**Kick-off: powered wheelchair prototype**

A rehabilitation lab needs a powered wheelchair for riders who can't work an ordinary joystick. The lab fits each chair to one rider and uses it to compare control methods. We expect to build ten a year, to order.

**Rider and loads**
- Rider up to 136 kg; the chair itself at most 140 kg.
- Static loads: 1,000 N down on a footplate, 760 N down anywhere on an armrest, 500 N on the push bar.
- Footrest length must adjust by at least 40 mm.
- For a sideways transfer, armrests and footrests must move clear without tools.

**Where it drives**
- Indoors and on pavements, with wheel spray on damp days.
- At most 800 mm wide and 1,300 mm long, ready to drive.
- It must turn on the spot within a 1,500 mm circle.
- At least 60 mm clear under the base.
- Both drive wheels must stay on the ground in a hollow 30 mm deep.
- At least 7 km/h on the level, 15 km on a charge, 1:12 ramps without a time limit, and short vehicle ramps of 10°. It must hold on those ramps with the power off.
- An attendant must be able to push it with a flat battery.
- It travels in a van without its rider, tied down at four points.

**Controls**
- The rider steers by thumb, breath or muscle signal, one at a time, exchanged by a plug. A display must stand in the rider's view.
- An attendant needs a latching stop button. If the control electronics hang, the drive must be off within 0.2 s.

**What it must fit**
- The lab's chargers: 24 V, 8 A, three-pin XLR plug. The third pin signals that the charger is connected; the chair must not drive then.
- The rider's own backrest shell, which clamps to two upright 25 mm tubes, 320 to 330 mm apart.

Layout, processes and suppliers are open.

**Design reasoning**

**What the chair must carry and climb**

1. *Design weight.* I size for the limits: 136 + 140 = 276 kg, or 2,710 N. For a single wheel or arm I take half of that, 1,350 N, as the worst static case.
2. *Pull.* I assume 2% rolling resistance, 54 N. A 1:12 ramp then needs 225 + 54 = 279 N continuously. A 10° ramp needs 470 + 54 = 524 N for a short time, which is 47 N m at each 356 mm wheel.

**Turning inside 1.5 m**

3. *Drive wheels in the middle.* The farthest point, a footplate's front edge at the longest setting, lies 654 mm from the midpoint between the drive wheels, so the chair turns in 1,310 mm. With the drive axle at the rear, where the rear swivels now stand 430 mm back, the footplates alone would sweep more than 2.1 m. The price is six wheels that must all follow the ground.

**Keeping the drive wheels down**

4. *Rocking front arms.* On a rigid six-wheel frame the casters bridge a hollow and the drive wheels hang. So each gearmotor sits on an arm with its front caster. The pivot is 75 mm ahead of the drive axle and 262 mm behind the caster's swivel. Leaving out springs and caster trail, the drive wheel would take 262/337 = 78% of the arm's load; a coil strut of 30 N/mm presses the caster down for stability.
5. *One rear arm.* A cross beam joins both rear casters and hangs on two trailing arms with two more struts. It lifts 14°, or 195 × sin 14° = 47 mm at the swivels.
6. *Pitch lock.* Soft front arms let the seat dive under braking. When the rear arm droops 4.5°, a wire shuts the valve of a locking gas spring on each front arm. The caster can then fall but not rise.
7. *Pivot.* The 25 mm S355 stud passes through both walls of its post. With the arm's whole 1,350 N on the drive wheel, 118 mm outside the post, it sees 159 N m / 1,534 mm³ = 104 MPa. That leaves room for a doubled load on a bump.

**Batteries between the gearmotors**

8. *Right-angle drive.* Two 12 V, 50 Ah gel batteries hold 1,200 Wh. Fifteen kilometres at 54 N take 226 Wh at the wheels, or about 430 Wh at 70% gear and an assumed 75% motor efficiency. The batteries are 238 mm wide. Motors lying across the chair, each about 150 mm long with brake cover, would take about 300 of the 328 mm between the arm plates. A worm stage lets each motor lie rearward, inboard of its wheel.
9. *Ratio.* A two-start worm with a 32-tooth wheel, then 20 to 40 teeth, gives 32:1. A 450 W motor at 3,800 rpm turns the wheel at 119 rpm, which is 8.0 km/h.

| Per wheel | Needed | Available |
|---|---|---|
| 1:12 ramp | 24.8 N m | 1.13 × 32 × 0.7 = 25 N m rated |
| 10° ramp | 47 N m | 115 N m peak, at 90 A |
| Holding on 10° | 42 N m | 2 N m brake × 32 = 64 N m |

10. *Load path at the 115 N m peak.* The worm's thrust is 57.5 N m / 32 mm = 1.8 kN, against a static rating of 5.6 kN for its double-row bearing. The pinion's teeth carry 2.9 kN on 16 mm of face, about 280 MPa at the root, so the spur gears are case-hardened 16MnCr5. The 20 mm output shaft of 42CrMo4 sees about 150 MPa from upright wheel load and torque together, and about 250 MPa with 600 N sideways at the tread as well. The keys are the tightest places. In the wheel's hub, 11.5 kN on 19 × 2.5 mm is 242 MPa. The worm wheel's key alone would press 7.2 kN on 15 × 2 mm, 240 MPa, which is too much for bronze, so that wheel is also pressed onto its shaft; what the fit carries has to be worked out, and the joint tested at the peak.
11. *Pushing by hand.* A lever on each gearbox slides a hexagon collar off the output gear, so a pushed chair doesn't turn the worm. It also takes the brake off that wheel.

**A frame for ten chairs a year**

12. *Base.* Side rails of 40 × 25 × 2 mm S355 tube are welded to a 2 mm sheet tray that holds the batteries low. The battery straps pass under it, 73.5 mm above the floor.
13. *Seat frame.* It drops into four sockets, with two heights 20 mm apart. The canes are 25 mm tubes at 324 mm centres, as the backrest shell needs. With 500 N on the push bar, each carries 250 N × 479 mm / 770 mm³ = 156 MPa.
14. *Armrests.* They are 22 × 2 mm tube. The right one reaches forward to carry the display's mast. 760 N on its tip gives about 150 MPa at the first pad screw's hole. Two star knobs free each armrest, and the plug in its lead parts by hand.
15. *Footrests.* A sprung latch pin lets each hanger swing out by 90°. The leg tube has three lengths, 24 mm apart.
16. *Tie-downs.* Two loops of 10 mm rod pass through both walls of the side rails. Two eyes are cut in the rear lugs.

**Controls that fail to a stop**

17. *One harness, three input modules.* Thumb stick, breath sensor and muscle amplifier use the same box and plug. The display tilts 12° each way on a mast.
18. *Enable relay.* The interface board imitates a joystick toward a bought power module. A monostable holds its relay only while the processor keeps pulsing, and drops it within 0.1 s of a hang. The normally closed stop button is in the coil's line, and the charger's third pin holds the relay open. The coil's line also runs through a bridge in the right armrest's plug, and the interface board's feed through the left one's, so the drive is off while either is apart. The brakes close when their supply fails.

**How the pieces are made**
- Frame: laser-cut plate, sawn and bent tube and turned bosses, welded and powder coated. Bearing seats and bush bores are finished after welding.
- Gear cases and covers: milled 6061. A casting die isn't justified for ten of each hand a year, and all bearing seats of a case come from one block.
- Boxes (except the display's, which is printed in clear resin), footplates, release levers: sintered PA12, which needs no tool and allows bosses and saddles in one piece.
- Side panels, top cover, front flap: laser-cut ABS.
- Cushion and arm pads: moulded foam, the only pieces that need moulds.
- Bought: motors, brakes, worm wheels, bearings, gas springs, tyres, batteries, power module, lap belt.

**Order of assembly, and service**
1. Weld and coat the frames and arms.
2. Build the gearboxes with the ball bearings already on their shafts; bolt each to its arm.
3. Fit power module, breaker and batteries, then the arms, struts, locks and wheels.
4. Drop in the seat frame and stick on the lever labels; add canes, armrests and footrests.
5. Mount boxes, input modules and display, run the conduit and close the armrests' plugs; the mast is already welded to the right armrest. Motor leads hang in loops with 100 mm to spare at full arm lift.

With the footrests swung out and the front flap taken off its two screws, the batteries slide out forward through a door with four screws. With them out, a key reaches the gearmotor's screws through windows in the tray. Two tapped holes jack each gear cover off.

**Check against the brief**
- Rider 136 kg: the members worked out above hold; the whole chair is to be load-tested.
- Chair at most 140 kg: estimated at 115 kg, to be weighed.
- Width 800 mm: met, 728 mm with both front casters turned outward; about 660 mm with them trailing and the display at its flattest tilt.
- Length 1,300 mm: met, about 1,190 mm with the footrests at their longest and the rear casters trailing.
- Turning circle 1,500 mm: met, 1,310 mm with the footrests at their longest.
- Clearance 60 mm: 73.5 mm at the drawn ride height; to be measured under load.
- 30 mm hollow: the arms have the travel, as it takes about 5° of the front arms' 17° and 7° of the rear arm's 14°; wheel load to be tested.
- 7 km/h: met by calculation, 8.0 km/h.
- 1:12 ramp: to be tested. At the full 276 kg it takes 24.8 of the 25 N m, and the 70% gear efficiency behind that figure is an estimate. Below 69% the chair needs a stronger motor.
- 10° ramp: torque and brakes suffice, with about 37 A in each motor; stability and the tyres' grip to be tested.
- 15 km: to be tested.
- Footplate 1,000 N: about 220 of S355's 355 MPa in the leg tube at its longest setting, with the load 80 mm inboard of the hinge; the printed plate and the hanger's joints are to be tested.
- Armrest and push bar: tubes met at about 150 and 156 MPa, against a yield of 355; to be tested are the joints, and the knobs, which must hold an armrest's rear post down when its tip is loaded.
- Footrest adjustment 40 mm: met, 48 mm.
- Transfer without tools: met. The footrests swing out, and the armrests lift out by hand. The button's cable on the left and the display's harness on the right haven't the slack to let them move clear, so each has a spray-proof plug that parts by hand, the left one at the rear of its armrest and the right one on the lid of the larger rear box. The drive stays off while either is apart.
- Pushing by hand: met on the level, at about 54 N. Ramps stay open: the lab has yet to say whether a flat chair must be pushed on them. That would take a hand brake on the drive wheels, which isn't in the model.
- 24 V charger: met, with an 8 A three-pin XLR socket whose third pin keeps the drive off.
- Backrest tubes: met, 25 mm at 324 mm centres.
- Tie-downs: four provided, strength to be tested.
- Thumb, breath and muscle control, display, latching stop button: provided; steering with each input is to be tested with riders.
- Stop within 0.2 s: the relay drops in 0.1 s; the complete chain is to be tested.
- Spray: missed. The rear boxes have sealing cords and cable glands, and the charging socket a rubber cap, to be tested. The power module and breaker stand uncovered behind the battery tray, also to be tested. The display and input boxes, the lamp and the on/off button's housing, open at the back, are unsealed; these must stay dry. The module and breaker need a splash cover that lets their heat out and a hand reach the breaker's button. Its shape round the rear arm and the motor leads has to be worked out, and how warm the module gets under it. The display and input boxes need seals at lids, cables and plugs, the lamp and the button's housing likewise, the thumb stick a boot, and the breath box a watertight vent, as its sensor measures against the air inside. For that a sealed plug has to be chosen in place of the USB one, and the boxes laid out round it.

A trade-off I accept: there are no wheel encoders, so speed is only estimated from motor voltage and current.

Two more points stay open. A light rider puts less weight on the drive wheels, an estimated 47% at 75 kg against 54% at 136 kg. A 10° ramp then needs a friction of about 0.42; if the tyres slip in the test, the struts need softer springs. Both motors at full peak can trip the 80 A breaker, which closes the brakes on the move, so the power module's current limit has to be matched to it before release.

A chair in freewheel has no brakes: on a 10° ramp a full one pulls at its attendant with up to 470 N, as smooth ground holds back little of it. So a label on the seat rail, right above each gearbox lever, warns that the chair may be freewheeled on level ground only.

I haven't drawn the splash cover or the sealing of the display, input boxes, lamp and button yet. The model that follows isn't released for building until both are in it.

design.py (build123d, millimetres) builds the pieces and their assembly, and ends with product, the parts list, where each made piece names the folder of its shop programs. Its other words: bodies: what moves as one, the first standing still; joins: how the copies of a body hold; joints: a tree, each at 0 in the pose drawn; stops: copies that meet at the end of a range; loops: pins that close a linkage; couples: gears, screws, belts and cables; followers: pushed along until they touch; rolls: how it runs on the floor; springs: their two ends; cables: drawn only; order: each copy with the way it comes from, and how far; show: about six seconds of the product at work; along: threaded on before the wire is fixed; slings: cloth or cord fast to two bodies; carries: the load of its use; yearly: how many are made in a year; spec: the ratings, loads, sizes and flows of such a product; drives: what moves each axis; tools: tool points with their payload. Part 1 of 6:

FILE: design.py
"""Mid-wheel-drive power wheelchair with added assistive controls. x: the rider's left, y: rearward, z: up."""
import math
from collections import namedtuple
from functools import cache

from build123d import *


SIDES = (1, -1)  # left, right
CUT = Mode.SUBTRACT
LOW, HIGH = (Align.CENTER, Align.CENTER, Align.MIN), (Align.CENTER, Align.CENTER, Align.MAX)
X, Y, Z = Vector(1, 0, 0), Vector(0, 1, 0), Vector(0, 0, 1)
PITCH = {2.5: 0.45, 3: 0.5, 4: 0.7, 5: 0.8, 6: 1, 8: 1.25, 10: 1.5, 12: 1.75}
TAP_DRILL = {3: 2.5, 4: 3.3, 5: 4.2, 6: 5, 8: 6.8, 10: 8.5}
CLEAR = {2.2: 2.6, 2.5: 3, 2.9: 3.4, 3: 3.4, 4: 4.5, 5: 5.5, 6: 6.6, 8: 9}
PILOT = {2.2: 1.7, 2.9: 2.3}  # thread-forming screws in nylon
TUBE_R = 3  # corner radius of square and flat tube
PRESS = 0.01  # a bearing's seat on a shaft is this much over its bore (k5)
TIGHT, TIGHT_PLASTIC = 0.01, 0.06  # and in a housing this much under its outer ring (M7), or more in plastic
SLIP, LEAD_IN = 0.01, 0.6  # the gearbox's outer rings slide into their seats (H7), each over a chamfer
STRETCH = 1.05  # rubber and foam are stretched by this much over what they grip
END_PLAY = 0.15  # of each gear shaft between its bearings' shoulders
CLINCH_HOLE, RIVET_HOLE, RIVET_HEAD = 5.4, 6, 7  # M4 clinch nuts in sheet, and M4 rivet nuts sunk flush in tube
EDGE_BREAK = 0.3  # on the cut edges of plates and tubes that are too long to tumble
WELD_GAP = 0.2  # a cut hole is this much wider than what is welded into it

Stock = namedtuple("Stock", "section axis start end")  # section: (d, wall) or (w, h, wall)
Cope = namedtuple("Cope", "at along d")  # the saddle where a tube meets a round one
Bore = namedtuple("Bore", "at along d depth kind", defaults=["drill"])  # kind: drill, pocket, sunk, seat, ream, tap, blind ream, blind tap


def polar(r, angle, centre=(0, 0)):
    return centre[0] + r * math.cos(math.radians(angle)), centre[1] + r * math.sin(math.radians(angle))


def corners(x, y):
    return [(x, y), (-x, y), (-x, -y), (x, -y)]


def across(at, along, d, width, kind="drill"):
    """A hole through both walls of a tube."""
    return Bore(Vector(at) - along * width / 2, along, d, width, kind)


def steps(z, *lands, edge=0.5, bore=False):
    """A lathe profile [(r, z), ...] of lands (diameter, length) from z on, with its outside corners chamfered."""
    points, way = [], -1 if bore else 1
    for i, (d, length) in enumerate(lands):
        rises = [way * (d - lands[j][0]) / 2 if 0 <= j < len(lands) else 2 * edge for j in (i - 1, i + 1)]
        first, last = [min(edge, rise / 2) if rise > 0.2 else 0 for rise in rises]
        points += [(d / 2 - way * first, z)] * bool(first) + [(d / 2, z + first), (d / 2, z + length - last)] + [(d / 2 - way * last, z + length)] * bool(last)
        z += length
    return points


# ---------------------------------------------------------------- wheels
TYRE_D, TYRE_W, TRACK, BEAD_D, BEAD_W, TREAD_BLOCKS = 356, 76, 560, 203, 54, 60  # 3.00-8 tyre on an 8 inch bead seat
AXLE_Z = TYRE_D / 2
FLANGE_D, FLANGE_T, RIM_BORE, RIM_DISH = 226, 5, 181, (200, 4)
RIM_X, RIM_W, RIM_WEB = TRACK / 2 - BEAD_W / 2, BEAD_W + FLANGE_T, 43  # inner edge, width, and where the spokes begin
SPOKES, SPOKE_W, SPOKE_ANGLE, SPOKE_SLOT, WINDOW_R = 5, 28, 67, (5, 84, 5), (90, 22, 6)
RIM_EDGE = 0.4  # chamfer on the dish, windows and slots, where a hand meets them
WHEEL_PCD, WHEEL_POCKET, RIM_PILOT, RING_PCD = 76, 17, (40, 9), 192  # pilot and ring screws
RIM_OUT = steps(0, (BEAD_D, BEAD_W), (FLANGE_D, FLANGE_T), edge=1.5)
WHEEL_SCREWS = [polar(WHEEL_PCD / 2, 360 / SPOKES * i) for i in range(SPOKES)]
RING_SCREWS = [polar(RING_PCD / 2, 360 / SPOKES * i) for i in range(SPOKES)]
RING_TAPS = [Bore((x, y, 0), Z, 5, 13, "blind tap") for x, y in RING_SCREWS]

CASTER_D, CASTER_W, TRAIL = 152, 50, 40  # 6 x 2 inch
REAR_GROOVES = [7 * i for i in range(-2, 3)]  # round the tread of the rear casters
HEAD_D, HEAD_Z, HEAD_L, HEAD_UPPER, HEAD_SEAT = 45, 172, 68, 36, 35
HEADS = [(248, -337), (-248, -337), (190, 430), (-190, 430)]
SWIVELS = [159, 150, 192, 192]  # 0: the wheel trails
HEAD_OUT, HEAD_IN = steps(0, (HEAD_D, HEAD_L), edge=1), steps(0, (HEAD_SEAT - TIGHT, 10), (31, HEAD_UPPER - 10), (HEAD_SEAT - TIGHT, HEAD_L - HEAD_UPPER), bore=True)  # for 6003 bearings
FORK_T, FORK_GAP, FORK_TOP, FORK_CROWN, FORK_EYE, STEM_SPIGOT, AXLE_HOLE = 5, 54, 166, 44, 16, 18, 8.4
STEM_THREAD, STEM_HOLE = (47.5, 65), Bore((0, 0, 0), Z, STEM_SPIGOT, FORK_T)
STEM_OUT = steps(FORK_TOP - FORK_T - HEAD_Z, (STEM_SPIGOT - 0.1, FORK_T), (28, 3), (21, 3), (16.98, HEAD_UPPER + 9), (12, 20))
DOME_D, DOME_H, DOME_T, DOME_HOLE = 128, 18, 2, 20
CASTER_HUB_W, CASTER_HUB_D, CASTER_RIDGE = 44, 112, (118, 12)
CASTER_HUB_OUT = steps(-CASTER_HUB_W / 2, (CASTER_HUB_D, 16), CASTER_RIDGE, (CASTER_HUB_D, 16), edge=1)
CASTER_HUB_IN = steps(-CASTER_HUB_W / 2, (22 - TIGHT_PLASTIC, 7), (18, CASTER_HUB_W - 14), (22 - TIGHT_PLASTIC, 7), bore=True)  # for 608 bearings
SPACER_LONG, SPACER_SHORT = CASTER_HUB_W - 14, (FORK_GAP - CASTER_HUB_W) / 2
SPACERS = {"bearing": (12, 8.2, SPACER_LONG), "axle": (12, 8.2, SPACER_SHORT), "stem": (21, 17.5, HEAD_UPPER - 10), "hub": (28, 12.5, 4.5), "tilt": (14, 6.2, 8), "eye": (12.03, 8.1, 23.6)}  # outside, bore, length

# ---------------------------------------------------------------- gearmotor: 2/32 worm stage (DIN 3976), 20/40 spur stage and freewheel clutch, 32 to 1
MODULE, BACKLASH, STARTS, WORM_D, WHEEL_TEETH, PINION_TEETH, GEAR_TEETH, FACE_W = 2, 0.2, 2, 22.4, 32, 20, 40, 16
WORM_RATIO, SPUR_RATIO = WHEEL_TEETH / STARTS, GEAR_TEETH / PINION_TEETH
LEAD, WHEEL_D, WHEEL_RIM = STARTS * math.pi * MODULE, WHEEL_TEETH * MODULE, 70
WORM_CENTRES = (WHEEL_D + WORM_D) / 2
FLANK = math.tan(math.radians(20))  # slope of the worm's flanks along its axis
GROOVE_ROOT = LEAD / STARTS / 2 - 2.5 * MODULE * FLANK
# In the case: the origin is on the wheel's axle at the inner face, x rearward, y up, z outward.
CASE_X, CASE_T, COVER_T, CASE_REAR, CASE_FLOOR = 172, 56, 12, 104, 3
CASE_OUTLINE = [(-54, 54, 53), (-54, -66, 53), (CASE_REAR, -66, 45), (CASE_REAR, 54, 4)]
PINION_DROP = 20  # degrees below the axle
PINION_AT = polar(MODULE * (PINION_TEETH + GEAR_TEETH) / 2, -PINION_DROP)
WORM_Y, WORM_Z, WORM_START, WORM_THREAD = PINION_AT[1] + WORM_CENTRES, 20, 26, (39, 75)
GEAR_POCKET, WHEEL_POCKET_AT, SHAFT_POCKET = (88, 36.5), (73, 11), (51, 13)  # diameter, floor
CASE_SEATS = [((0, 0), 35 + SLIP, 28, SHAFT_POCKET[1]), (PINION_AT, 28 + SLIP, 22, WHEEL_POCKET_AT[1])]  # 6003 and 6001: place, seat, relief, mouth
# The worm's thrust, 1.8 kN at the peak, goes both ways into a double-row angular contact bearing (C0 5.6 kN); its far end floats in needles.
THRUST_SEAT, WORM_CHAMBER, NEEDLE_SEAT, NEEDLE = (32 + SLIP, 18), (28, 66), (13.98, 13), (10, 14, 12)  # diameter and depth; HK1012
THRUST_AT, THRUST_W, CLIP_GROOVE = CASE_REAR - THRUST_SEAT[1], 15.9, (11.5, 1.1)  # 3201, and a circlip to DIN 471
COVER_BOSS, OUTPUT_SEAT, SEAL_SEAT, SEAL_LIP = (60, 25), (47 + SLIP, 14 + END_PLAY), (40, 23.5), 32  # 6204, and a 25 x 40 x 7 seal against a lip
PINION_SEAT = 8 + END_PLAY
COVER_SCREWS, CASE_DOWELS, JACK_HOLES = [(-17, 46), (-49, -2), (-18, -54), (34, -58), (86, -50), (80, 44)], [(42, 45), (14, -56)], [(60, 40), (-2, -56)]
CASE_SCREWS, ADAPTER_SCREWS = [(-36, -20), (6, 42), (10, -44), (-40, 14)], corners(14, 17)
CASE_FACE_HOLES = [Bore((x, y, CASE_T), -Z, 4, 10, "blind tap") for x, y in COVER_SCREWS] + [Bore((x, y, CASE_T), -Z, 4, 7, "blind ream") for x, y in CASE_DOWELS]
CASE_FOOT_HOLES = [Bore((x, y, 0), Z, 8, 15, "blind tap") for x, y in CASE_SCREWS]
CASE_REAR_HOLES = [Bore((CASE_REAR, WORM_Y + y, WORM_Z + z), -X, 4, 10, "blind tap") for z, y in ADAPTER_SCREWS]
COVER_HOLES = [Bore((x, y, 0), Z, d, COVER_T, kind) for points, d, kind in ((COVER_SCREWS, CLEAR[4], "drill"), (CASE_DOWELS, 4.02, "ream"), (JACK_HOLES, 5, "tap")) for x, y in points]
WORM_OUT = steps(WORM_START, (9.98, WORM_THREAD[0] - WORM_START), (WORM_D + 2 * MODULE, WORM_THREAD[1] - WORM_THREAD[0]), (16, THRUST_AT - WORM_THREAD[1]), (12 + PRESS, THRUST_W), (11.97, 11.1), (9.97, 10))
WORM_FLAT = (4, 114, 123)  # from the axis, start, end
WHEEL_AT, PINION_FACE, GEAR_FACE, HUB_AT, NUT_AT = 12, (36, 54), (38, 54), 82, 113
PINION_OUT = steps(CASE_FLOOR, (12 + PRESS, 8), (16, 25), (MODULE * (PINION_TEETH + 2), 18), (16, 2), (12 + PRESS, 8))
WHEEL_OUT, WHEEL_IN = steps(0, (WHEEL_RIM, FACE_W), (28, 8), edge=0), steps(0, (15.98, 24), bore=True)
# Freewheel: the output gear runs loose on its shaft, and a collar slides from a hexagon on the shaft over one on the gear's hub.
CLUTCH_HEX, CLUTCH_BLANK, CLUTCH_FACES, CLUTCH_PLAY = 30, 34.5, (14, 30.2), 0.12
COLLAR_D, COLLAR_L, COLLAR_GROOVE = 48, 14, (40, 5.3)
COLLAR_OUT, COLLAR_IN = steps(-COLLAR_L / 2, (COLLAR_D, COLLAR_L)), steps(-COLLAR_L / 2, (CLUTCH_HEX - 0.5, COLLAR_L), edge=1, bore=True)
# An eccentric pin shifts the collar by 7.4; at both ends the lever lies on the carrier, past dead centre, so the collar cannot push it back.
CAM_Z, CAM_ANGLE, CAM_BORE, CAM_THROW, CAM_PIN, PAST_CENTRE = 26, 120, 16, 4.5, (5, 20.5, 25), 35  # the pin: diameter, and from and to, off the axle
CAM_D, CAM_FLATS, LEVER_AT, LEVER_SOCKET, LEVER_W, LEVER_H = 10, 7, 150, 8, 16, 10.5
LEVER_L, LEVER_SWING = (CAM_Z - LEVER_W / 2) / math.sin(math.radians(PAST_CENTRE)), 180 + 2 * PAST_CENTRE
CAM_OUT = steps(CAM_PIN[1], (CAM_BORE - 0.08, 60 - CAM_PIN[1]), (CAM_D, LEVER_AT + LEVER_SOCKET - 60))
CAM_GROOVE_D, CAM_GROOVES, CAM_TAP = 12.7, [(33, 5.4), (46, 2.6)], Bore((0, 0, LEVER_AT + LEVER_SOCKET), -Z, 4, 9, "blind tap")  # middle and width, for a set screw and an O-ring
CAM_SEAT = Bore((*polar(54.4, CAM_ANGLE), CAM_Z), -Vector(*polar(1, CAM_ANGLE)), CAM_BORE, 32, "seat")
CAM_KEEPER = Bore((*polar(CAM_GROOVES[0][0], CAM_ANGLE), 0), Z, 5, CAM_Z - CAM_BORE / 2 + 1, "tap")
COLLAR_AT = CAM_Z + polar(CAM_THROW, PAST_CENTRE)[0]
SHAFT_THREAD = (115, 132)
SHAFT_OUT = steps(CASE_FLOOR, (17 + PRESS, 10), (22, 1), (CLUTCH_BLANK, CLUTCH_FACES[1] - CLUTCH_FACES[0]), (24.96, CASE_T - CLUTCH_FACES[1]), (20 + PRESS, 14), (19.97, 42), (12, 20))
SHAFT_RELIEF = (9.4, 112, SHAFT_THREAD[0])
GEAR_AT = CLUTCH_FACES[1] + 0.1
GEAR_OUT, GEAR_IN = steps(GEAR_AT, (CLUTCH_BLANK, GEAR_FACE[0] - GEAR_AT), (MODULE * (GEAR_TEETH + 2), FACE_W), (28, 1.9)), steps(GEAR_AT, (25, CASE_T - 0.1 - GEAR_AT), bore=True)
SLEEVE_OUT, SLEEVE_IN = steps(70, (25, 12), edge=1), steps(70, (20, 12), bore=True)
HUB_FLANGE = (RIM_X + RIM_WEB - CASE_X - 12, 12)
HUB_OUT = steps(HUB_AT, (38, HUB_FLANGE[0] - HUB_AT), (96, HUB_FLANGE[1]), (RIM_PILOT[0] - 0.05, 6))
HUB_IN = steps(HUB_AT, (20, NUT_AT - HUB_AT), (30, 17), bore=True)
HUB_TAPS = [Bore((x, y, sum(HUB_FLANGE)), -Z, 8, HUB_FLANGE[1], "tap") for x, y in WHEEL_SCREWS]
KEYS = {3: (1.8, 1.4), 5: (3, 2.3), 6: (3.5, 2.8)}  # DIN 6885: depth in the shaft and in the hub
PINION_KEY, HUB_KEY = (5, 20, 23.5, 16), (6, 25, 97.5, 20)  # width, length, middle, shaft
ADAPTER_L, ADAPTER_FLOOR, ADAPTER_SPIGOT, INPUT_SEAL_AT, TIE_R = 32, 8, THRUST_SEAT[1] - THRUST_W, 6.5, 38
ADAPTER_OUT = steps(-ADAPTER_SPIGOT, (31.95, ADAPTER_SPIGOT), (66, 22), (92, 10))
ADAPTER_IN = steps(-ADAPTER_SPIGOT, (22, ADAPTER_SPIGOT + INPUT_SEAL_AT), (16, ADAPTER_FLOOR - INPUT_SEAL_AT), (58, 24), bore=True)
ADAPTER_HOLES = [Bore((x, y, 0), Z, CLEAR[4], ADAPTER_FLOOR) for x, y in ADAPTER_SCREWS] + [Bore((0, k * TIE_R, ADAPTER_L), -Z, 5, 10, "tap") for k in SIDES]
MOTOR_D, MOTOR_L, MOTOR_SHAFT, MOTOR_SPIGOT, MOTOR_TAIL = 92.5, 104, 10, (86, 8), 21
MOTOR_AT = CASE_REAR + ADAPTER_L
BRAKE_D, BRAKE_L, BRAKE_FLANGE, BRAKE_DISC, BRAKE_PLATE, BRAKE_GAP, BRAKE_HUB = 76, 37, 5, 5.5, 4, 0.15, (18, 14)
BRAKE_SCREWS, BRAKE_KEY, BRAKE_COVER_L, BRAKE_LEAD = [polar(33, a) for a in (60, 180, 300)], (3, 10, 12, MOTOR_SHAFT), 52, 18

# ---------------------------------------------------------------- base frame
RAIL_W, RAIL_H, WALL, RAIL_X, RAIL_Z = 25, 40, 2, 149.5, 310
RAIL_IN, RAIL_OUT, RAIL_BOTTOM, RAIL_TOP = RAIL_X - RAIL_W / 2, RAIL_X + RAIL_W / 2, RAIL_Z - RAIL_H / 2, RAIL_Z + RAIL_H / 2
POST_Y, SOCKET_D, SOCKET_L, SOCKET_PIN, POST_D = (-207, 216), 28, 60, 50, 22
CLAMP_Z, WELD_NUT = 37, (10, 5, 8, 0.7)  # a screw in a weld nut takes up the post's play; DIN 929 M6: flats, height, and its pilot's hole and length
SOCKET, SOCKET_HOLES = Stock((SOCKET_D, 2.6), "Z", 0, SOCKET_L), [across((0, 0, SOCKET_PIN), X, CLEAR[6], SOCKET_D), Bore((SOCKET_D / 2, 0, CLAMP_Z), -X, WELD_NUT[2], 4)]
PIVOT, ARM_LIFT, ARM_DROP, STOP_D, STOP_R, SLOT_PLAY = (-75, 235), 17, 9, 12, 75, 1.5  # the casters lift 75, and drop 47 below the drive wheels
BOSS_D, BOSS_SPIGOT, EYE_X, EYE_W, EYE_BORE = 20, 14, 200, 13, 8.2
LOCK_EYES = [(175, RAIL_Z), (-15, 318)]  # on the frame, on the arm
TOP_SCREWS, TOP_COVER = (-115, 145), (-150, 200, 3)
LOOP_D, LOOP_R, LOOP_AT, LOOP_W, LOOP_REACH = 10, 15, (-164, 318), 44, 55  # its legs pass through the rail, and are welded to both walls
LOOP_PATH = [(-RAIL_W, -LOOP_W / 2, 0), (LOOP_REACH, -LOOP_W / 2, 0), (LOOP_REACH, LOOP_W / 2, 0), (-RAIL_W, LOOP_W / 2, 0)]
SIDE_RAIL = Stock((RAIL_H, RAIL_W, WALL), "Y", POST_Y[0] + 8, POST_Y[1] - 8)
SIDE_RAIL_COPES = [Cope((0, y, 0), Z, SOCKET_D) for y in POST_Y]
SIDE_RAIL_NUTS = [Bore((0, y, RAIL_H / 2), -Z, RIVET_HOLE, WALL, "sunk") for y in TOP_SCREWS]
SIDE_RAIL_HOLES = [across((0, PIVOT[0], 0), X, STOP_D, RAIL_W), across((0, LOCK_EYES[0][0], 0), X, BOSS_SPIGOT, RAIL_W), *SIDE_RAIL_NUTS]
SIDE_RAIL_HOLES += [across((0, LOOP_AT[0] + k * LOOP_W / 2, LOOP_AT[1] - RAIL_Z), X, LOOP_D + WELD_GAP, RAIL_W) for k in SIDES]
FRONT_RAIL, FRONT_RAIL_Y = Stock((RAIL_W, RAIL_W, WALL), "X", -RAIL_OUT, RAIL_OUT), -168
REAR_RAIL = Stock((RAIL_W, RAIL_H, WALL), "X", -RAIL_IN, RAIL_IN)
PIVOT_POST_W, STUD_D = 50, 25
PIVOT_POST, PIVOT_POST_HOLES = Stock((RAIL_W, PIVOT_POST_W, 2.5), "Z", -156, RAIL_BOTTOM - PIVOT[1]), [across((0, 0, 0), X, STUD_D, RAIL_W)]  # down to the tray's floor, which ties the two posts
CARRIER_T, PIVOT_TUBE_D, PIVOT_TUBE_L, BUSH_FLANGE = 8, 38, 60, 1.5
CARRIER_X = CASE_X - CARRIER_T
STUD_L = CARRIER_X + PIVOT_TUBE_L + BUSH_FLANGE + 0.2 - RAIL_IN
STUD_TAIL, STUD_WINDOW = 6, 42  # the stud is fillet-welded from inside the bay only, through a window in the tray, so that the bush's flange meets no bead
STUD_OUT, STUD_TAP = steps(-STUD_TAIL, (STUD_D - 0.06, STUD_TAIL + STUD_L), edge=1), Bore((0, 0, STUD_L), -Z, 10, 21, "blind tap")
STOP_PIN_OUT = steps(0, (STOP_D - 0.1, CASE_X - 1 - RAIL_IN))
PIVOT_TUBE_OUT, PIVOT_TUBE_IN = steps(0, (PIVOT_TUBE_D, PIVOT_TUBE_L)), steps(0, (28, PIVOT_TUBE_L), bore=True)  # for 25 x 28 bushes
LONG_BOSS_L, SHORT_BOSS_L = EYE_X - RAIL_OUT, EYE_X - CASE_X
LONG_BOSS_OUT = steps(-LONG_BOSS_L - 24, (BOSS_SPIGOT - 0.1, 24), (BOSS_D, LONG_BOSS_L))
SHORT_BOSS_OUT = steps(-SHORT_BOSS_L - CARRIER_T, (BOSS_SPIGOT - 0.1, CARRIER_T), (BOSS_D, SHORT_BOSS_L))
BOSS_SOCKET, BOSS_TAP = Bore((0, 0, 0), -Z, 8, 16), Bore((0, 0, 0), -Z, 6, 29, "blind tap")  # the socket takes the bending off the shoulder screw's thread
TRAY_T, TRAY_Z, TRAY_H, TRAY_SIDE, TRAY_Y = 2, 75, 250, 224, (-180, 177)  # takes two batteries of group 22NF
BATTERY, BATTERY_Y, TERMINAL_X, STRAP = (238, 140, 205), (-110, 32), 88, (25, 1.5)  # group 22NF
BATTERY_STOP, BATTERY_STOP_Y = Stock((RAIL_W, RAIL_W, WALL), "X", -100, 100), BATTERY_Y[1] + BATTERY[1] / 2 + 2 + RAIL_W / 2
TRAY_WINDOWS = [(*PIVOT, STUD_WINDOW), *[(y, AXLE_Z + z, 12) for y, z in CASE_SCREWS]]  # with the batteries out, a key reaches the gearmotor's screws
FUSE, FUSE_Y = (26, 50, 20), -67  # in the link between the batteries
CHARGE_FUSE, CHARGE_FUSE_AT = (16, 36), (9, 199, 222)  # in the charging lead, at its battery end
DOOR_SCREWS, DOOR_FLANGE, DOOR_H = [(-166, 88), (-166, 274)], 32, 212  # a driver passes below the arm and above the strut
TRAY_NUTS = [Bore((k * RAIL_IN, y, z - TRAY_Z), -k * X, CLINCH_HOLE, TRAY_T) for k in SIDES for y, z in DOOR_SCREWS]
STRAP_SLOT, STRAP_SLOTS = (STRAP[0] + 15, 14), [(k * (BATTERY[0] / 2 - 4), y) for k in SIDES for y in BATTERY_Y]  # wide, so that their ends start no crack
POWER_AT, POWER_BOX, POWER_EARS, BREAKER_AT, BREAKER_EARS, GROMMET_AT = (0, 132), (108, 92, 44), corners(62, 32), (-40, 250), [(0, 27), (0, -27)], (36, 255)
WALL_NUTS = [Bore((at[0] + x, at[1] + z, TRAY_T), -Z, CLINCH_HOLE, TRAY_T) for at, ears in ((POWER_AT, POWER_EARS), (BREAKER_AT, BREAKER_EARS)) for x, z in ears]

# ---------------------------------------------------------------- suspension
STRUT_L, STRUT_LEAN, STRUT_TOP = 124, 35, (-130, 269)
STRUT_FOOT = polar(STRUT_L, 270 - STRUT_LEAN, STRUT_TOP)
SPRING_D, SPRING_WIRE, SPRING_COILS, SPRING_AT, SPRING_L = 36, 4.8, 6, 21, 70
SPRING_FREE = {"front": 88, "rear": 81}  # 30 N/mm; with the locks' gas springs the seat stands within a degree of level, empty or under 136 kg
STRUT_EYE, STRUT_OUT, LOCK_OUT = (20, 13), 12, 7  # the eye's diameter, and how far its flats reach past the pin; from a boss to the middle of a strut, and of a lock
# A ground shoulder screw runs in a bush in the body. It draws the spring in, and its head keeps the loose strut at the length of full droop
GUIDE, GUIDE_BUSH, GUIDE_FLOOR, GUIDE_AT, ROD_END, CLEVIS = (12, 55), (14, 20), 47, 32.5, 36, (11, 20)
STRUT_BODY_OUT = steps(-11, (23, 28), (SPRING_D, 4), (24, GUIDE_FLOOR + GUIDE_BUSH[1] - SPRING_AT))
STRUT_BODY_IN, HEAD_ROOM = steps(-11, (GUIDE_BUSH[0], 11 + GUIDE_FLOOR + GUIDE_BUSH[1]), edge=0.3, bore=True), Bore((0, 0, -11), Z, 18.5, 11 + GUIDE_FLOOR)
STRUT_ROD_OUT = steps(-STRUT_EYE[0] / 2, (STRUT_EYE[0], 38), (SPRING_D, 5), (24, 3))
ROD_HOLES = [Bore((0, 0, ROD_END), -Z, 10, 21, "blind tap"), Bore((0, 0, ROD_END), -Z, GUIDE[0], ROD_END - GUIDE_AT)]
EYE_HOLE, ROD_EYE, BODY_EYE = across((0, 0, 0), X, EYE_BORE, EYE_W), across((0, 0, 0), X, 12, EYE_W, "ream"), across((0, 0, 0), X, 12, 23, "ream")
LUG_T, SPRING_LUG = 6, [(-32, RAIL_BOTTOM - STRUT_TOP[1], 0), (-17, -18, 16), (PIVOT[0] - PIVOT_POST_W / 2 - STRUT_TOP[0], -18, 0), (PIVOT[0] - PIVOT_POST_W / 2 - STRUT_TOP[0], RAIL_BOTTOM - STRUT_TOP[1], 0)]
ARM_TUBE, ARM_BEND = (38, 4), 76
ARM_X = CASE_X + ARM_TUBE[0] / 2
ARM_PATH, ARM_COPE = [(HEADS[0][0], HEADS[0][1], 210), (226, -290, 210), (ARM_X, -205, 118), (ARM_X, -62, 118)], 15
CARRIER = [(-149, -56, 15), (-123, -128, 20), (15, -128, 30), (109, -116, 20), (109, -20, 30), (77, 101, 15), (-42, 94, 15), (-36, 8, 30)]  # about the pivot
CARRIER_WINDOW = (-47, -72, 56)
REAR_PIVOT, REAR_LIFT, REAR_DROP, REAR_STOP_R, REAR_LEAN = (235, 207), 14, 6, 45, 42
REAR_FOOT = (345, REAR_PIVOT[1])
REAR_TOP = polar(STRUT_L, 90 + REAR_LEAN, REAR_FOOT)
REAR_EYE_X, REAR_PIN_D, REAR_SLEEVE_D, REAR_SLEEVE_L = 110, 12, 34, 29
REAR_LUG_X, TRAILING_X = REAR_EYE_X - SHORT_BOSS_L - CARRIER_T, REAR_EYE_X - LONG_BOSS_L - RAIL_W / 2
REAR_LUG = [(TRAY_Y[1], 160, 0), (250, 160, 30), (302, 192, 15), (302, 260, 15), (386, 276, 20), (386, RAIL_TOP, 2), (276, RAIL_TOP, 0), (TRAY_Y[1] + RAIL_W, RAIL_TOP - 4, 0), (TRAY_Y[1] + RAIL_W, RAIL_BOTTOM, 0), (TRAY_Y[1], RAIL_BOTTOM, 0)]
LUG_WAY = (212, 258, 30)  # for the motor cable
REAR_EYE = ((340, 302), 50, 26)  # the rear tie-down point, in the tail of each lug
# Stability lock: from each trailing arm a wire runs up through an adjuster on the frame to the valve of a locking gas spring, whose return spring keeps it taut.
# Droop pulls it 2.3 a degree. The adjuster is set so that the valve shuts at 4.5 degrees, with 3.5 of wire to spare; shut, it stops the front caster rising but lets it fall
WIRE_Y, WIRE_D, BRIDGE_W, BRIDGE_T, NIPPLE, ADJUSTER = 368, 1.5, 24, 6, (9, 10), (24, 10, 10)  # the adjuster's thread, head, and how far it stands out
WIRE_RATIO = -round(math.radians(WIRE_Y - REAR_PIVOT[0]), 2)
BRIDGE_TAPS = [Bore((k * TRAILING_X, 0, BRIDGE_T), -Z, 6, BRIDGE_T, "tap") for k in SIDES]
VALVE_Y, VALVE_Z, SPOOL = -18, (14, 100), (6, 35, 60)  # on the lock cylinder; the spool's diameter, start and length
REAR_BEAM = Stock(ARM_TUBE, "X", ARM_COPE - HEADS[2][0], HEADS[2][0] - ARM_COPE)
REAR_BEAM_COPES = [Cope((k * HEADS[2][0], 0, 0), Z, HEAD_D) for k in SIDES]
REAR_REACH = HEADS[2][1] - REAR_PIVOT[0]
TRAILING_ARM = Stock((30, RAIL_W, WALL), "Y", 10, REAR_REACH - 13)
TRAILING_COPES = [Cope((0, 0, 0), X, REAR_SLEEVE_D), Cope((0, REAR_REACH, 0), X, ARM_TUBE[0])]
TRAILING_HOLES = [across((0, REAR_STOP_R, 0), X, REAR_PIN_D, RAIL_W), across((0, REAR_FOOT[0] - REAR_PIVOT[0], 0), X, BOSS_SPIGOT, RAIL_W), across((0, WIRE_Y - REAR_PIVOT[0], 0), Z, 5, TRAILING_ARM.section[0])]
REAR_SLEEVE_OUT, REAR_SLEEVE_IN = steps(-REAR_SLEEVE_L, (REAR_SLEEVE_D, REAR_SLEEVE_L)), steps(-REAR_SLEEVE_L, (14, REAR_SLEEVE_L), bore=True)  # for a 12 x 14 bush
REAR_SLEEVE_X, REAR_PIN_L = REAR_LUG_X - 1.5, 2 * (REAR_LUG_X + CARRIER_T) + 0.8
REAR_PIN_OUT, REAR_PIN_TAPS = steps(-REAR_PIN_L / 2, (REAR_PIN_D - 0.06, REAR_PIN_L)), [Bore((0, 0, k * REAR_PIN_L / 2), -k * Z, 6, 13, "blind tap") for k in SIDES]

# ---------------------------------------------------------------- seat
SEAT_X, SEAT_Z, SEAT_RAIL_W, SEAT_RAIL_Y = 200, 422.5, 50, (-296, 260)
SEAT_BOTTOM, SEAT_TOP = SEAT_Z - RAIL_W / 2, SEAT_Z + RAIL_W / 2
SEAT_RAIL, RAIL_GROOVE = Stock((RAIL_W, SEAT_RAIL_W, WALL), "Y", *SEAT_RAIL_Y), (6, 0.8)
SEAT_BAR = Stock((RAIL_W, RAIL_W, WALL), "X", SEAT_RAIL_W / 2 - SEAT_X, SEAT_X - SEAT_RAIL_W / 2)
LEVER_LABEL = (90, 18, 0.5)  # on the seat rail's outer face, above the release lever
POST_SETTINGS = (SOCKET_PIN, SOCKET_PIN - 20)  # the second hole sets the seat higher
SEAT_POST, POST_HOLES = Stock((POST_D, WALL), "Z", 2, SEAT_BOTTOM - RAIL_BOTTOM), [across((0, 0, z), X, CLEAR[6], POST_D) for z in POST_SETTINGS]
PAN_X, PAN_Z, PAN_T, PAN_Y, PAN_SCREWS = 162, SEAT_TOP + RAIL_H, 4, (-365, 80), (-290, -120, 55)
HANGER_Y, TUBE_D = -393, 25
PAN_RAIL, PAN_RAIL_COPES = Stock((RAIL_H, RAIL_W, WALL), "Y", HANGER_Y + 7, POST_Y[1] + 1), [Cope((0, HANGER_Y, 0), Z, TUBE_D)]
PAN_RAIL_NUTS = [Bore((0, y, RAIL_H / 2), -Z, RIVET_HOLE, WALL, "sunk") for y in PAN_SCREWS]
CUSHION_W, CUSHION_Y, CUSHION_R, CUSHION_H, CLOTH = 380, (-402, 92), (150, 70), 80, 1
CUSHION_LEVELS = [(0, 0), (20, 1), (40, 6), (56, 16), (68, 29), (76, 44), (CUSHION_H, 60)]  # height, and how far the outline is set in
CANE_LEAN, CANE_AT, CANE_RISE, CANE_REACH, BEND_R, CANE_BOLTS = 6, (108, 480), 560, 168, 50, (16, 64)
CANE_SEAM, CANE_ROW, CANE_PIN = (458, 460), [333 + 25 * i for i in range(4)], (5, 24)  # the bent top stands on a spigot, which is pinned in the highest hole of the row
CANE_TUBE, CANE_PATH, BAR_AT, GRIP = Stock((TUBE_D, WALL), "Z", 0, CANE_SEAM[0]), [(0, 0, CANE_SEAM[1]), (0, 0, CANE_RISE), (0, CANE_REACH, CANE_RISE)], 135, (36, 106)
SPIGOT_D, SPIGOT_AT = TUBE_D - 2 * WALL - 0.2, 390
SPIGOT_OUT = steps(SPIGOT_AT, (SPIGOT_D, CANE_SEAM[0] - SPIGOT_AT), (TUBE_D - WALL, CANE_SEAM[1] - CANE_SEAM[0]), (SPIGOT_D, 35))
SPIGOT_IN, SPIGOT_HOLE = steps(SPIGOT_AT, (14, SPIGOT_OUT[-1][1] - SPIGOT_AT), bore=True), across((0, 0, CANE_ROW[-1]), X, CANE_PIN[0], SPIGOT_D)
CANE_HOLES = [across((0, 0, z), X, d, TUBE_D) for row, d in ((CANE_BOLTS, CLEAR[6]), (CANE_ROW, CANE_PIN[0])) for z in row]
BAR_HOLE = across((0, BAR_AT, CANE_RISE), X, CLEAR[6], TUBE_D)
CANE_PLATE_T, CANE_PLATE = 3, [(-24, -38, 3), (42, -38, 3), (26, 84, 14), (-12, 84, 14)]
BAR_L = 2 * PAN_X - TUBE_D
BAR_OUT, BAR_TAPS = steps(-BAR_L / 2, (14, 30), (TUBE_D, BAR_L - 60), (14, 30)), [Bore((0, 0, k * BAR_L / 2), -k * Z, 6, 14, "blind tap") for k in SIDES]
BAR_PAD = Stock((40, 7.4), "X", -96, 138)
FLAP_W, FLAP_L, FLAP_T, FLAP_R, FLAP_LEAN, FLAP_TOP, FLAP_SCREWS = 240, 296, 3, 32, 20, (-248, SEAT_BOTTOM), [(-80, -34), (80, -34)]
BRACKET_W, BRACKET_LEG, BRACKET_REACH = 200, 60, POST_Y[0] + RAIL_W / 2 - TUBE_R - FLAP_TOP[0]

ARMREST_X, ARMREST_Y, ARMREST_Z = 205, (-150, 135), 750
PANEL_Z, PANEL_T, PANEL_MARGIN = (560, 725), 3, 9
ARM_POST, ARM_POST_COPES = Stock((POST_D, WALL), "Z", 0, ARMREST_Z - SEAT_TOP - 7), [Cope((0, 0, ARMREST_Z - SEAT_TOP), Y, POST_D)]
KNOB_L = 30  # the knob's screw passes through the near wall of the post and presses on the far one; undone, it lets the armrest lift out
ARM_POST_HOLES = [Bore((0, POST_D / 2, CLAMP_Z), -Y, 7, 4), *[across((0, 0, z - SEAT_TOP), X, 4, POST_D, "tap") for z in PANEL_Z]]
ARM_BAR = {1: Stock((POST_D, WALL), "Y", -164, 150), -1: Stock((POST_D, WALL), "Y", -256, 150)}
PAD_Y, PAD_SCREWS = {1: (-152, 50), -1: (-260, 66)}, {1: (-115, 15), -1: (-180, 30)}
PAD_W, PAD_H, PAD_R, PAD_RISE, STRIP = 66, 40, 17, 2, (22, 5)  # the strip's width and thickness
ARM_BAR_HOLES = {k: [across((0, y, 0), Z, CLEAR[5], POST_D) for y in PAD_SCREWS[k]] for k in SIDES}
HANDLE_TUBE, HANDLE_Z, HANDLE_REACH, HANDLE_R, HANDLE_TURN, HANDLE_TAIL, HANDLE_FOAM = (19, 1.5), 628, 62, 72, 140, 24, 33
HANDLE_COPE = 7
POUCH_Y, POUCH_Z, POUCH_T, BELT_T = (-136, 120), (545, 678), 24, 1.5
# The lap belt closes over 1150; its end plates lie under the nuts of the lower cane bolts. Places along each half: x, y, z and the width that shows.
BELT_W, TAB_T, TAB = 38, 2, [(-10, -10, 9), (10, -10, 9), (23, 18, 3), (23, 32, 4), (-23, 32, 4), (-23, 18, 3)]
BELT_IN, BELT_OUT, BELT_FLOOR = PAN_X - RAIL_W / 2 - CANE_PLATE_T - TAB_T - BELT_T / 2, SEAT_X + SEAT_RAIL_W / 2 + 3, RAIL_TOP + TOP_COVER[2] + BELT_T / 2
TONGUE_HALF = [(BELT_IN, 112, 512), (BELT_IN, 113, 522), (BELT_IN, 113, 529), (134, 116, 538), (131, 124, 554), (134, 140, 577), (146, 160, 600), (172, 165, 612), (200, 168, 610), (220, 168, 592), (BELT_OUT, 172, 555, 30), (BELT_OUT, 176, 450, 20), (BELT_OUT, 182, 410, 16), (BELT_OUT, 192, 392, 26), (BELT_OUT, 196, 380, 26)]
BUCKLE_HALF = [(-BELT_IN, 112, 512), (-BELT_IN, 113, 522), (-BELT_IN, 113, 529), (-134, 113, 538), (-131, 113, 552), (-123, 113, 568), (-104, 113, 576), (-76, 113, 568), (-48, 113, 540), (-34, 113, 490), (-38, 113, 430), (-70, 113, 382), (-110, 113, 362), (-122, 113, 348), (-114, 113, BELT_FLOOR + 2), (-100, 113, BELT_FLOOR), (-90, 113, BELT_FLOOR), (70, 113, BELT_FLOOR)]
TONGUE, BUCKLE = (32, 48, 2.5), (62, 46, 18)  # the buckle holds the adjuster

# ---------------------------------------------------------------- footrests
HANGER_TUBE, HANGER_Z, HANGER_LEAN, HANGER_KNEE, HANGER_LEG, HANGER_BOLTS = (TUBE_D, 1.8), 520, 17, -86, 146, (104, 128)
DOWN_LEG = Vector(0, *polar(1, 270 - HANGER_LEAN))
ACROSS_LEG = Vector(0, *polar(1, -HANGER_LEAN))
KNEE = Vector(0, HANGER_KNEE, 0)
HANGER_PATH, LATCH_D = [(0, 16, 0), KNEE, KNEE + DOWN_LEG * HANGER_LEG], 8
HANGER_HOLES = [across((0, 0, 0), Z, CLEAR[LATCH_D], TUBE_D), *[across(KNEE + DOWN_LEG * s, ACROSS_LEG, CLEAR[6], TUBE_D) for s in HANGER_BOLTS]]
SWING_X, SWING_Z, SWING_L, SWING_D, SWING_PIN_D, SWING_LUG_T, BRACE_Z, BRACE_T = 193, 403, 71.5, 22, 14, 10, 442, 10
SWING_OFFSET = SWING_X - PAN_X
HANGER_POST = Stock((TUBE_D, WALL), "Z", SWING_Z - SWING_LUG_T, HANGER_Z - TUBE_D / 2 - 2.5)
BUSH_SEATS = [Bore((0, 0, z), way, 22, 17, "blind ream") for z, way in ((HANGER_POST.end, -Z), (HANGER_POST.start, Z))]
LATCH_BUSH_OUT, LATCH_BUSH_IN = steps(-16, (BUSH_SEATS[0].d + 0.08, 16), (TUBE_D, 2)), steps(-16, (LATCH_D + 0.2, 18), bore=True)
# The latch pin is shut in the post and sprung upward into the hanger, whose tapered plug presses it down on closing; a lever pushes it out
LATCH_TRAVEL, LATCH_SEAT, LATCH_LEVER_Z, LATCH_BODY = 5.5, -65, -35, 16  # from the post's top
LATCH_PIN_OUT, LATCH_TAP = steps(-108, (LATCH_D, 108 + LATCH_SEAT), (LATCH_BODY, -16 - LATCH_SEAT), (LATCH_D, 23.3), edge=0.8), across((0, 0, LATCH_LEVER_Z), Y, 6, LATCH_BODY, "tap")
LATCH_SLOT = (HANGER_POST.end + LATCH_LEVER_Z - LATCH_TRAVEL / 2 + 0.3, LATCH_TRAVEL + 8.6, 8.6)  # middle, length, width
LATCH_SPRING, LATCH_SPRING_AT = (11, 1, 10, 40), HANGER_POST.start + 16  # outside, wire, coils, free length: 9 N, and 14 pressed
LATCH_SPRING_L = HANGER_POST.end + LATCH_SEAT - LATCH_SPRING_AT
PLUG_D = TUBE_D - 2 * HANGER_TUBE[1] - 0.2
PLUG_OUT = [(PLUG_D / 2 - 1, -28), (PLUG_D / 2, -27), (PLUG_D / 2, 0), (TUBE_D / 2, 0), (TUBE_D / 2, 1), (5, 14)]
PLUG_HOLES = [across((0, 0, -HANGER_PATH[0][1]), X, 8, PLUG_D, "tap"), Bore((-PLUG_D / 2, 0, -HANGER_PATH[0][1]), X, CLEAR[LATCH_D], 5, "pocket")]
SWING_OUT, SWING_IN = steps(0, (SWING_D, SWING_L)), steps(0, (SWING_PIN_D, SWING_L), bore=True)
SWING_HOLE = Bore((SWING_OFFSET, 0, SWING_LUG_T), -Z, SWING_PIN_D, SWING_LUG_T)
SWING_PIN_L = PAN_Z + SWING_LUG_T - HANGER_POST.start + 0.5  # through a lug at each end of the sleeve; with its thumb screw out it lifts, and frees the footrest
SWING_PIN_OUT, SWING_PIN_TAP = steps(0, (SWING_PIN_D - 0.08, SWING_PIN_L), (20, 3)), Bore((0, 0, 0), Z, 6, 14, "blind tap")
OPEN_STOP = SWING_OFFSET - RAIL_W / 2  # the brace's heel meets the pan rail, its toe the post
BRACE = [(26, OPEN_STOP, 3), (0, OPEN_STOP, 8), (-12, 13.5, 10), (-16.5, 4, 10), (-16.5, -TUBE_D / 2, 3), (-36, -TUBE_D / 2, 2), (-36, -22, 3), (-20, -36, 10), (-33, -100, 0), (-19, -110, 0), (-8, -110, 4), (16, -14, 20)]
BRACE_SADDLE = (-SWING_OFFSET, HANGER_KNEE - (HANGER_Z - BRACE_Z - BRACE_T / 2) * math.tan(math.radians(HANGER_LEAN)) + 1.5)
HINGE_Z, BLOCK_W, BLOCK_L, LEG_D = 253, 22, 40, 21
LEG_FOOT = (HANGER_Z - HINGE_Z - BLOCK_W / 2) / math.cos(math.radians(HANGER_LEAN))  # from the knee
HINGE_Y = HANGER_Y + (KNEE + DOWN_LEG * LEG_FOOT).Y
LEG, LEG_COLLAR = Stock((LEG_D, WALL), "Z", 0, LEG_FOOT - 44), Stock(HANGER_TUBE, "Z", 40, 88)
LEG_HOLES = [across((0, 0, LEG_FOOT - HANGER_BOLTS[1] + i * (HANGER_BOLTS[1] - HANGER_BOLTS[0])), Y, CLEAR[6], LEG_D) for i in range(4)]  # three lengths
HINGE_HOLE = across((0, 0, 0), Y, 8.2, BLOCK_L)
PLATE_TOP, PLATE_T, PLATE_KNUCKLE, PLATE_WALL, PLATE_RIBS, RIB_PITCH = -TUBE_D / 2, 16, 14, (25, 32), 7, 15
SADDLE_LIP = 5  # the wall wraps the leg tube up to here, and bears on 290 mm2
PLATE = [(PLATE_WALL[0], -46, 8), (PLATE_WALL[0], 46, 16), (-96, 70, 60), (-152, 60, 14), (-155, -56, 14), (-58, -76, 50)]
HEEL_POST, HEEL_W = (-119, 57, 12, 50), 45
HEEL_SCREW = Bore((HEEL_POST[0] - HEEL_POST[2] / 2 - 2, HEEL_POST[1], 22), X, 2.9, 11)
HEEL_LOOPS = {1: (TUBE_D / 2 + 8, 245, 286), -1: (28, 254, 286)}  # radius round the tube; lower edge at the post and at the tube

# ---------------------------------------------------------------- controls
MAST_AT, MAST_FOOT_T, TILT_Z, TILT_YAW, TILT, TILT_RANGE, LOOM_D = (-275, -220), 6, 990, -40, 42, 12, 42
MAST_Z = ARMREST_Z - POST_D / 2 - MAST_FOOT_T
MAST, MAST_HOLES = Stock((TUBE_D, WALL), "Z", MAST_Z - TILT_Z, 9), [across((0, 0, 0), X, 6.2, TUBE_D), Bore((0, TUBE_D / 2, -16), -Y, 10, 5)]
MAST_FOOT = [(-21, -21, 20), (82, -30, 5), (82, 30, 5), (-21, 21, 20)]
SHELF_Z, SHELF_T, SHELF = 828, 2, [(8, -102, 3), (64, -102, 3), (64, 8, 3), (20, 20, 12), (-20, 20, 18), (-20, -14, 12), (8, -30, 8)]
TILT_ENDS, TILT_R, TILT_X, TILT_COVER_T, TILT_NUT = (-7, 61), 21, (-20, 25), 2.5, 16.5
TILT_SLEEVE_X, DISC = -TUBE_D / 2 - SPACERS["tilt"][2], (6.2, 12.5, 0.8)  # a disc spring pushes the sleeve on the mast with 600 N
TILT_COVER_SCREWS, TILT_BOX_SCREWS = [(-20, 0), (74, 0), (58, -9)], [(0, 28), (0, 54)]
BOX_SEAT, BOX_ROLL, BOX_PAD, CONDUIT_D, CONDUIT_Z = 32, 14, (18, 64), 12, -6  # the box leans toward the rider on a wedge
DISPLAY_BOX, DISPLAY_AT, BOX_WALL, LID_T, PORT_D = (102, 124, 50), (-24, 10), 2.5, 3, 7
DISPLAY_LID_SCREWS, DISPLAY_PORTS = corners(45.5, 56.5), [(27, 24, CONDUIT_D + 0.5), (4, 24, PORT_D), (-16, 24, PORT_D)]
SIDE_PORT = Bore((DISPLAY_BOX[0] / 2, -2, 9), -X, 9, BOX_WALL)
TIE_MOUNT, FRONT_TIE, LID_TIE = (8, 8, 5), Bore((9, -DISPLAY_BOX[1] / 2, 8), Y, CLEAR[2.9], BOX_WALL), Bore((-8.5, 35, LID_T), -Z, CLEAR[2.9], LID_T)
LCD_Y, LCD_BOARD, LCD_BEZEL, LCD_SCREWS, STANDOFF = -14, (93, 70, 1.6), (83, 50, 7.6), corners(44, 32.5), 8  # a 128 x 64 module, read through the clear lid
BOARD_T, BOSS_R = 1.6, 3.5
DISPLAY_BOARD, DISPLAY_BOARD_AT, DISPLAY_BOARD_SCREWS = (60, 90), (-14, 2, 9), corners(25, 40)
MODULE_BOX, MODULE_LID_SCREWS, MODULE_FLOOR_SCREWS = (56, 84, 25), corners(23, 37), [(0, -8), (0, 8)]
MODULE_BOARD, MODULE_BOARD_AT, MODULE_BOARD_SCREWS = (34, 72), (0, -3, 10), [(-12, -14), (12, 30)]

USB_SHELL, USB_Y = (14.5, 14, 7), -36  # USB type A
MODULES = [((-240, -284, SHELF_Z + SHELF_T), 0), ((-90, -214, PAN_Z + PAN_T + CUSHION_H), 4), ((73, -174, PAN_Z + PAN_T + CUSHION_H), 8)]  # joystick, breath, muscle
STICK_BOARD, STICK_SCREWS, STICK_LIFT, STICK_BODY, STICK_PIVOT = (28, 38), [(-10, -15), (10, 15)], 4, (16, 16, 11), 7
STICK_POT, STICK_PINS, STICK_LEGS, STICK_WIRES = (2.5, 9, 10), (8.7, 2.5), [Bore((x, y, 0), Z, 1.5, BOARD_T) for x, y in corners(6.3, 5)], (1, -14)  # the ALPS RKJXV pattern: a potentiometer on two sides, its pins' place and pitch, four legs
LAMP, LAMP_Z, LAMP_WALL, LAMP_SCREWS, LAMP_BOARD, LAMP_BOARD_SCREWS, LAMP_BOARD_Z = (33, 100, 42), 768, 2.5, [(0, -46), (0, 46)], (20, 72), [(0, -20), (0, 20)], 28
LOBE_D, LED_PITCH, LEDS, BEZEL_T = 23, 20, 4, 2.5
BUTTON_THREAD, BUTTON_BEZEL, BUTTON_DEPTH, PANEL_HOLE = (22, 1.5), (29, 9), 36, 22.3  # 22 mm panel fittings
SIGNAL_AT, SIGNAL_BOX, SIGNAL_SCREWS = (ARMREST_X - POST_D / 2 - PANEL_T - 18, -156, 686), (36, 36, 44), [(24, -22), (24, -36)]
DECK_T, DECK = 2, [(-146, 186, 5), (146, 186, 5), (146, 234, 3), (182, 234, 3), (182, 324, 8), (-182, 324, 8), (-182, 234, 3), (-146, 234, 3)]
CASE_WALL, RIM_BAND = 3, (3, 6)
CORD_D, CORD_GROOVE, CABLE_GLAND = 2.4, (3, 1.9), (12, 1.5)  # a sealing cord under each lid, and a gland for each cable
CONTROL_BOX, CONTROL_AT, CONTROL_LID_H, CONTROL_FEET, CONTROL_WAYS = (170, 130, 108), (-55, 255), 27, [(-60, 45), (62, 45)], [(38, 46), (14, 46)]
STOP_AT, HARNESS_AT, HARNESS_THREAD, KNUCKLES = (-17, -26), (-50, 32), (20, 1.5), (-66, -50, 8, 24)
MAIN_BOARD, MAIN_BOARD_AT, MAIN_BOARD_SCREWS = (120, 80), (0, -14, 10), corners(55, 35)
JUNCTION_BOX, JUNCTION_AT, JUNCTION_LID_H, JUNCTION_FEET, JUNCTION_WAYS = (130, 72, 52), (112, 270), 11, [(-44, 18), (44, -18)], [(-44, -10), (-20, 18)]
STRIP_WAYS, STRIP_PITCH, STRIP_BASE, FRONT_GLAND_Z = 6, 8, 3.5, 34  # charge plus and minus, inhibit, both sides of the on/off button, and its lamp
STRIP_AT, STRIP_SCREWS, XLR_AT, XLR_SCREWS = (6, -12, 9), [(-28, 0), (28, 0)], (24, 26), [(-9.5, 12), (9.5, -12)]  # a D-size XLR charging socket
SOCKET_CAP = (3, 6, 2, 0.5)  # its wall, the room inside for the screws' heads, its floor, and how far each side is stretched over the flange
BUTTON_PLUG = (16, 50, (170, 166, 524), Vector(-1, 1, -2))  # in the left armrest's lead: diameter, length, middle and direction
HARNESS_TOP = 30  # of the right armrest's plug, over the control box's lid
# Where the leads end on the boards
MAIN_PLUGS = {"bus": (25, 31), "strip": (2, 31), "display": (-36, 31), "stop": (-17, -30)}
DISPLAY_PLUGS = {"harness": (18, 28), "module": (2, 38), "lamp": (-12, 38), "lcd": (0, -33)}
MODULE_PLUG, ELECTRODE_PLUG, LAMP_PLUG = (2, -12), (-6, 31), (0, 0)
DECK_NUTS = [Bore((at[0] + x, at[1] + y, DECK_T), -Z, CLINCH_HOLE, DECK_T) for at, feet in ((CONTROL_AT, CONTROL_FEET), (JUNCTION_AT, JUNCTION_FEET)) for x, y in feet]


# ================================================================ features that many pieces share
def facing(at, way, x_dir=None):
    return Plane(at, z_dir=way, x_dir=x_dir).location


def rounded(points):
    """A face through corners (x, y, radius)."""
    with BuildSketch() as sketch:
        with BuildLine():
            Polyline(*[p[:2] for p in points], close=True)
        make_face()
        for x, y, r in points:
            if r:
                fillet(sketch.vertices().sort_by_distance((x, y, 0))[0], r)
    face = sketch.face()
    return face if face.normal_at().Z > 0 else -face


def turned(outside, inside=None):
    with BuildPart() as part:
        with BuildSketch(Plane.XZ):
            with BuildLine():
                Polyline(*outside, *(inside[::-1] if inside else [(0, outside[-1][1]), (0, outside[0][1])]), close=True)
            make_face()
        revolve(axis=Axis.Z)
    return part.part


def tube_section(section):
    with BuildSketch() as sketch:
        if len(section) == 3:
            w, h, wall = section
            RectangleRounded(w, h, TUBE_R)
            RectangleRounded(w - 2 * wall, h - 2 * wall, TUBE_R - wall, mode=CUT)
        else:
            Circle(section[0] / 2)
            if section[1]:
                Circle(section[0] / 2 - section[1], mode=CUT)
    return sketch.face()


def sawn(stock):
    with BuildPart() as part:
        with BuildSketch({"X": Plane.YZ, "Y": Plane.ZX, "Z": Plane.XY}[stock.axis].offset(stock.start)):
            add(tube_section(stock.section))
        extrude(amount=stock.end - stock.start)
    return part.part


def bent(section, points, radius):
    with BuildPart() as part:
        with BuildLine() as path:
            FilletPolyline(*points, radius=radius)
        with BuildSketch(Plane(points[0], z_dir=Vector(points[1]) - Vector(points[0]))):
            add(tube_section(section))
        sweep(path=path.wire())
    return part.part


def drilled_depth(hole):
    """How deep the drill's full diameter goes for a blind tap or reamer."""
    return hole.depth + (3 * PITCH[hole.d] if hole.kind == "blind tap" else 1)


def drill_size(hole):
    return TAP_DRILL[hole.d] if "tap" in hole.kind else round(hole.d - 0.2, 1) if "ream" in hole.kind else hole.d
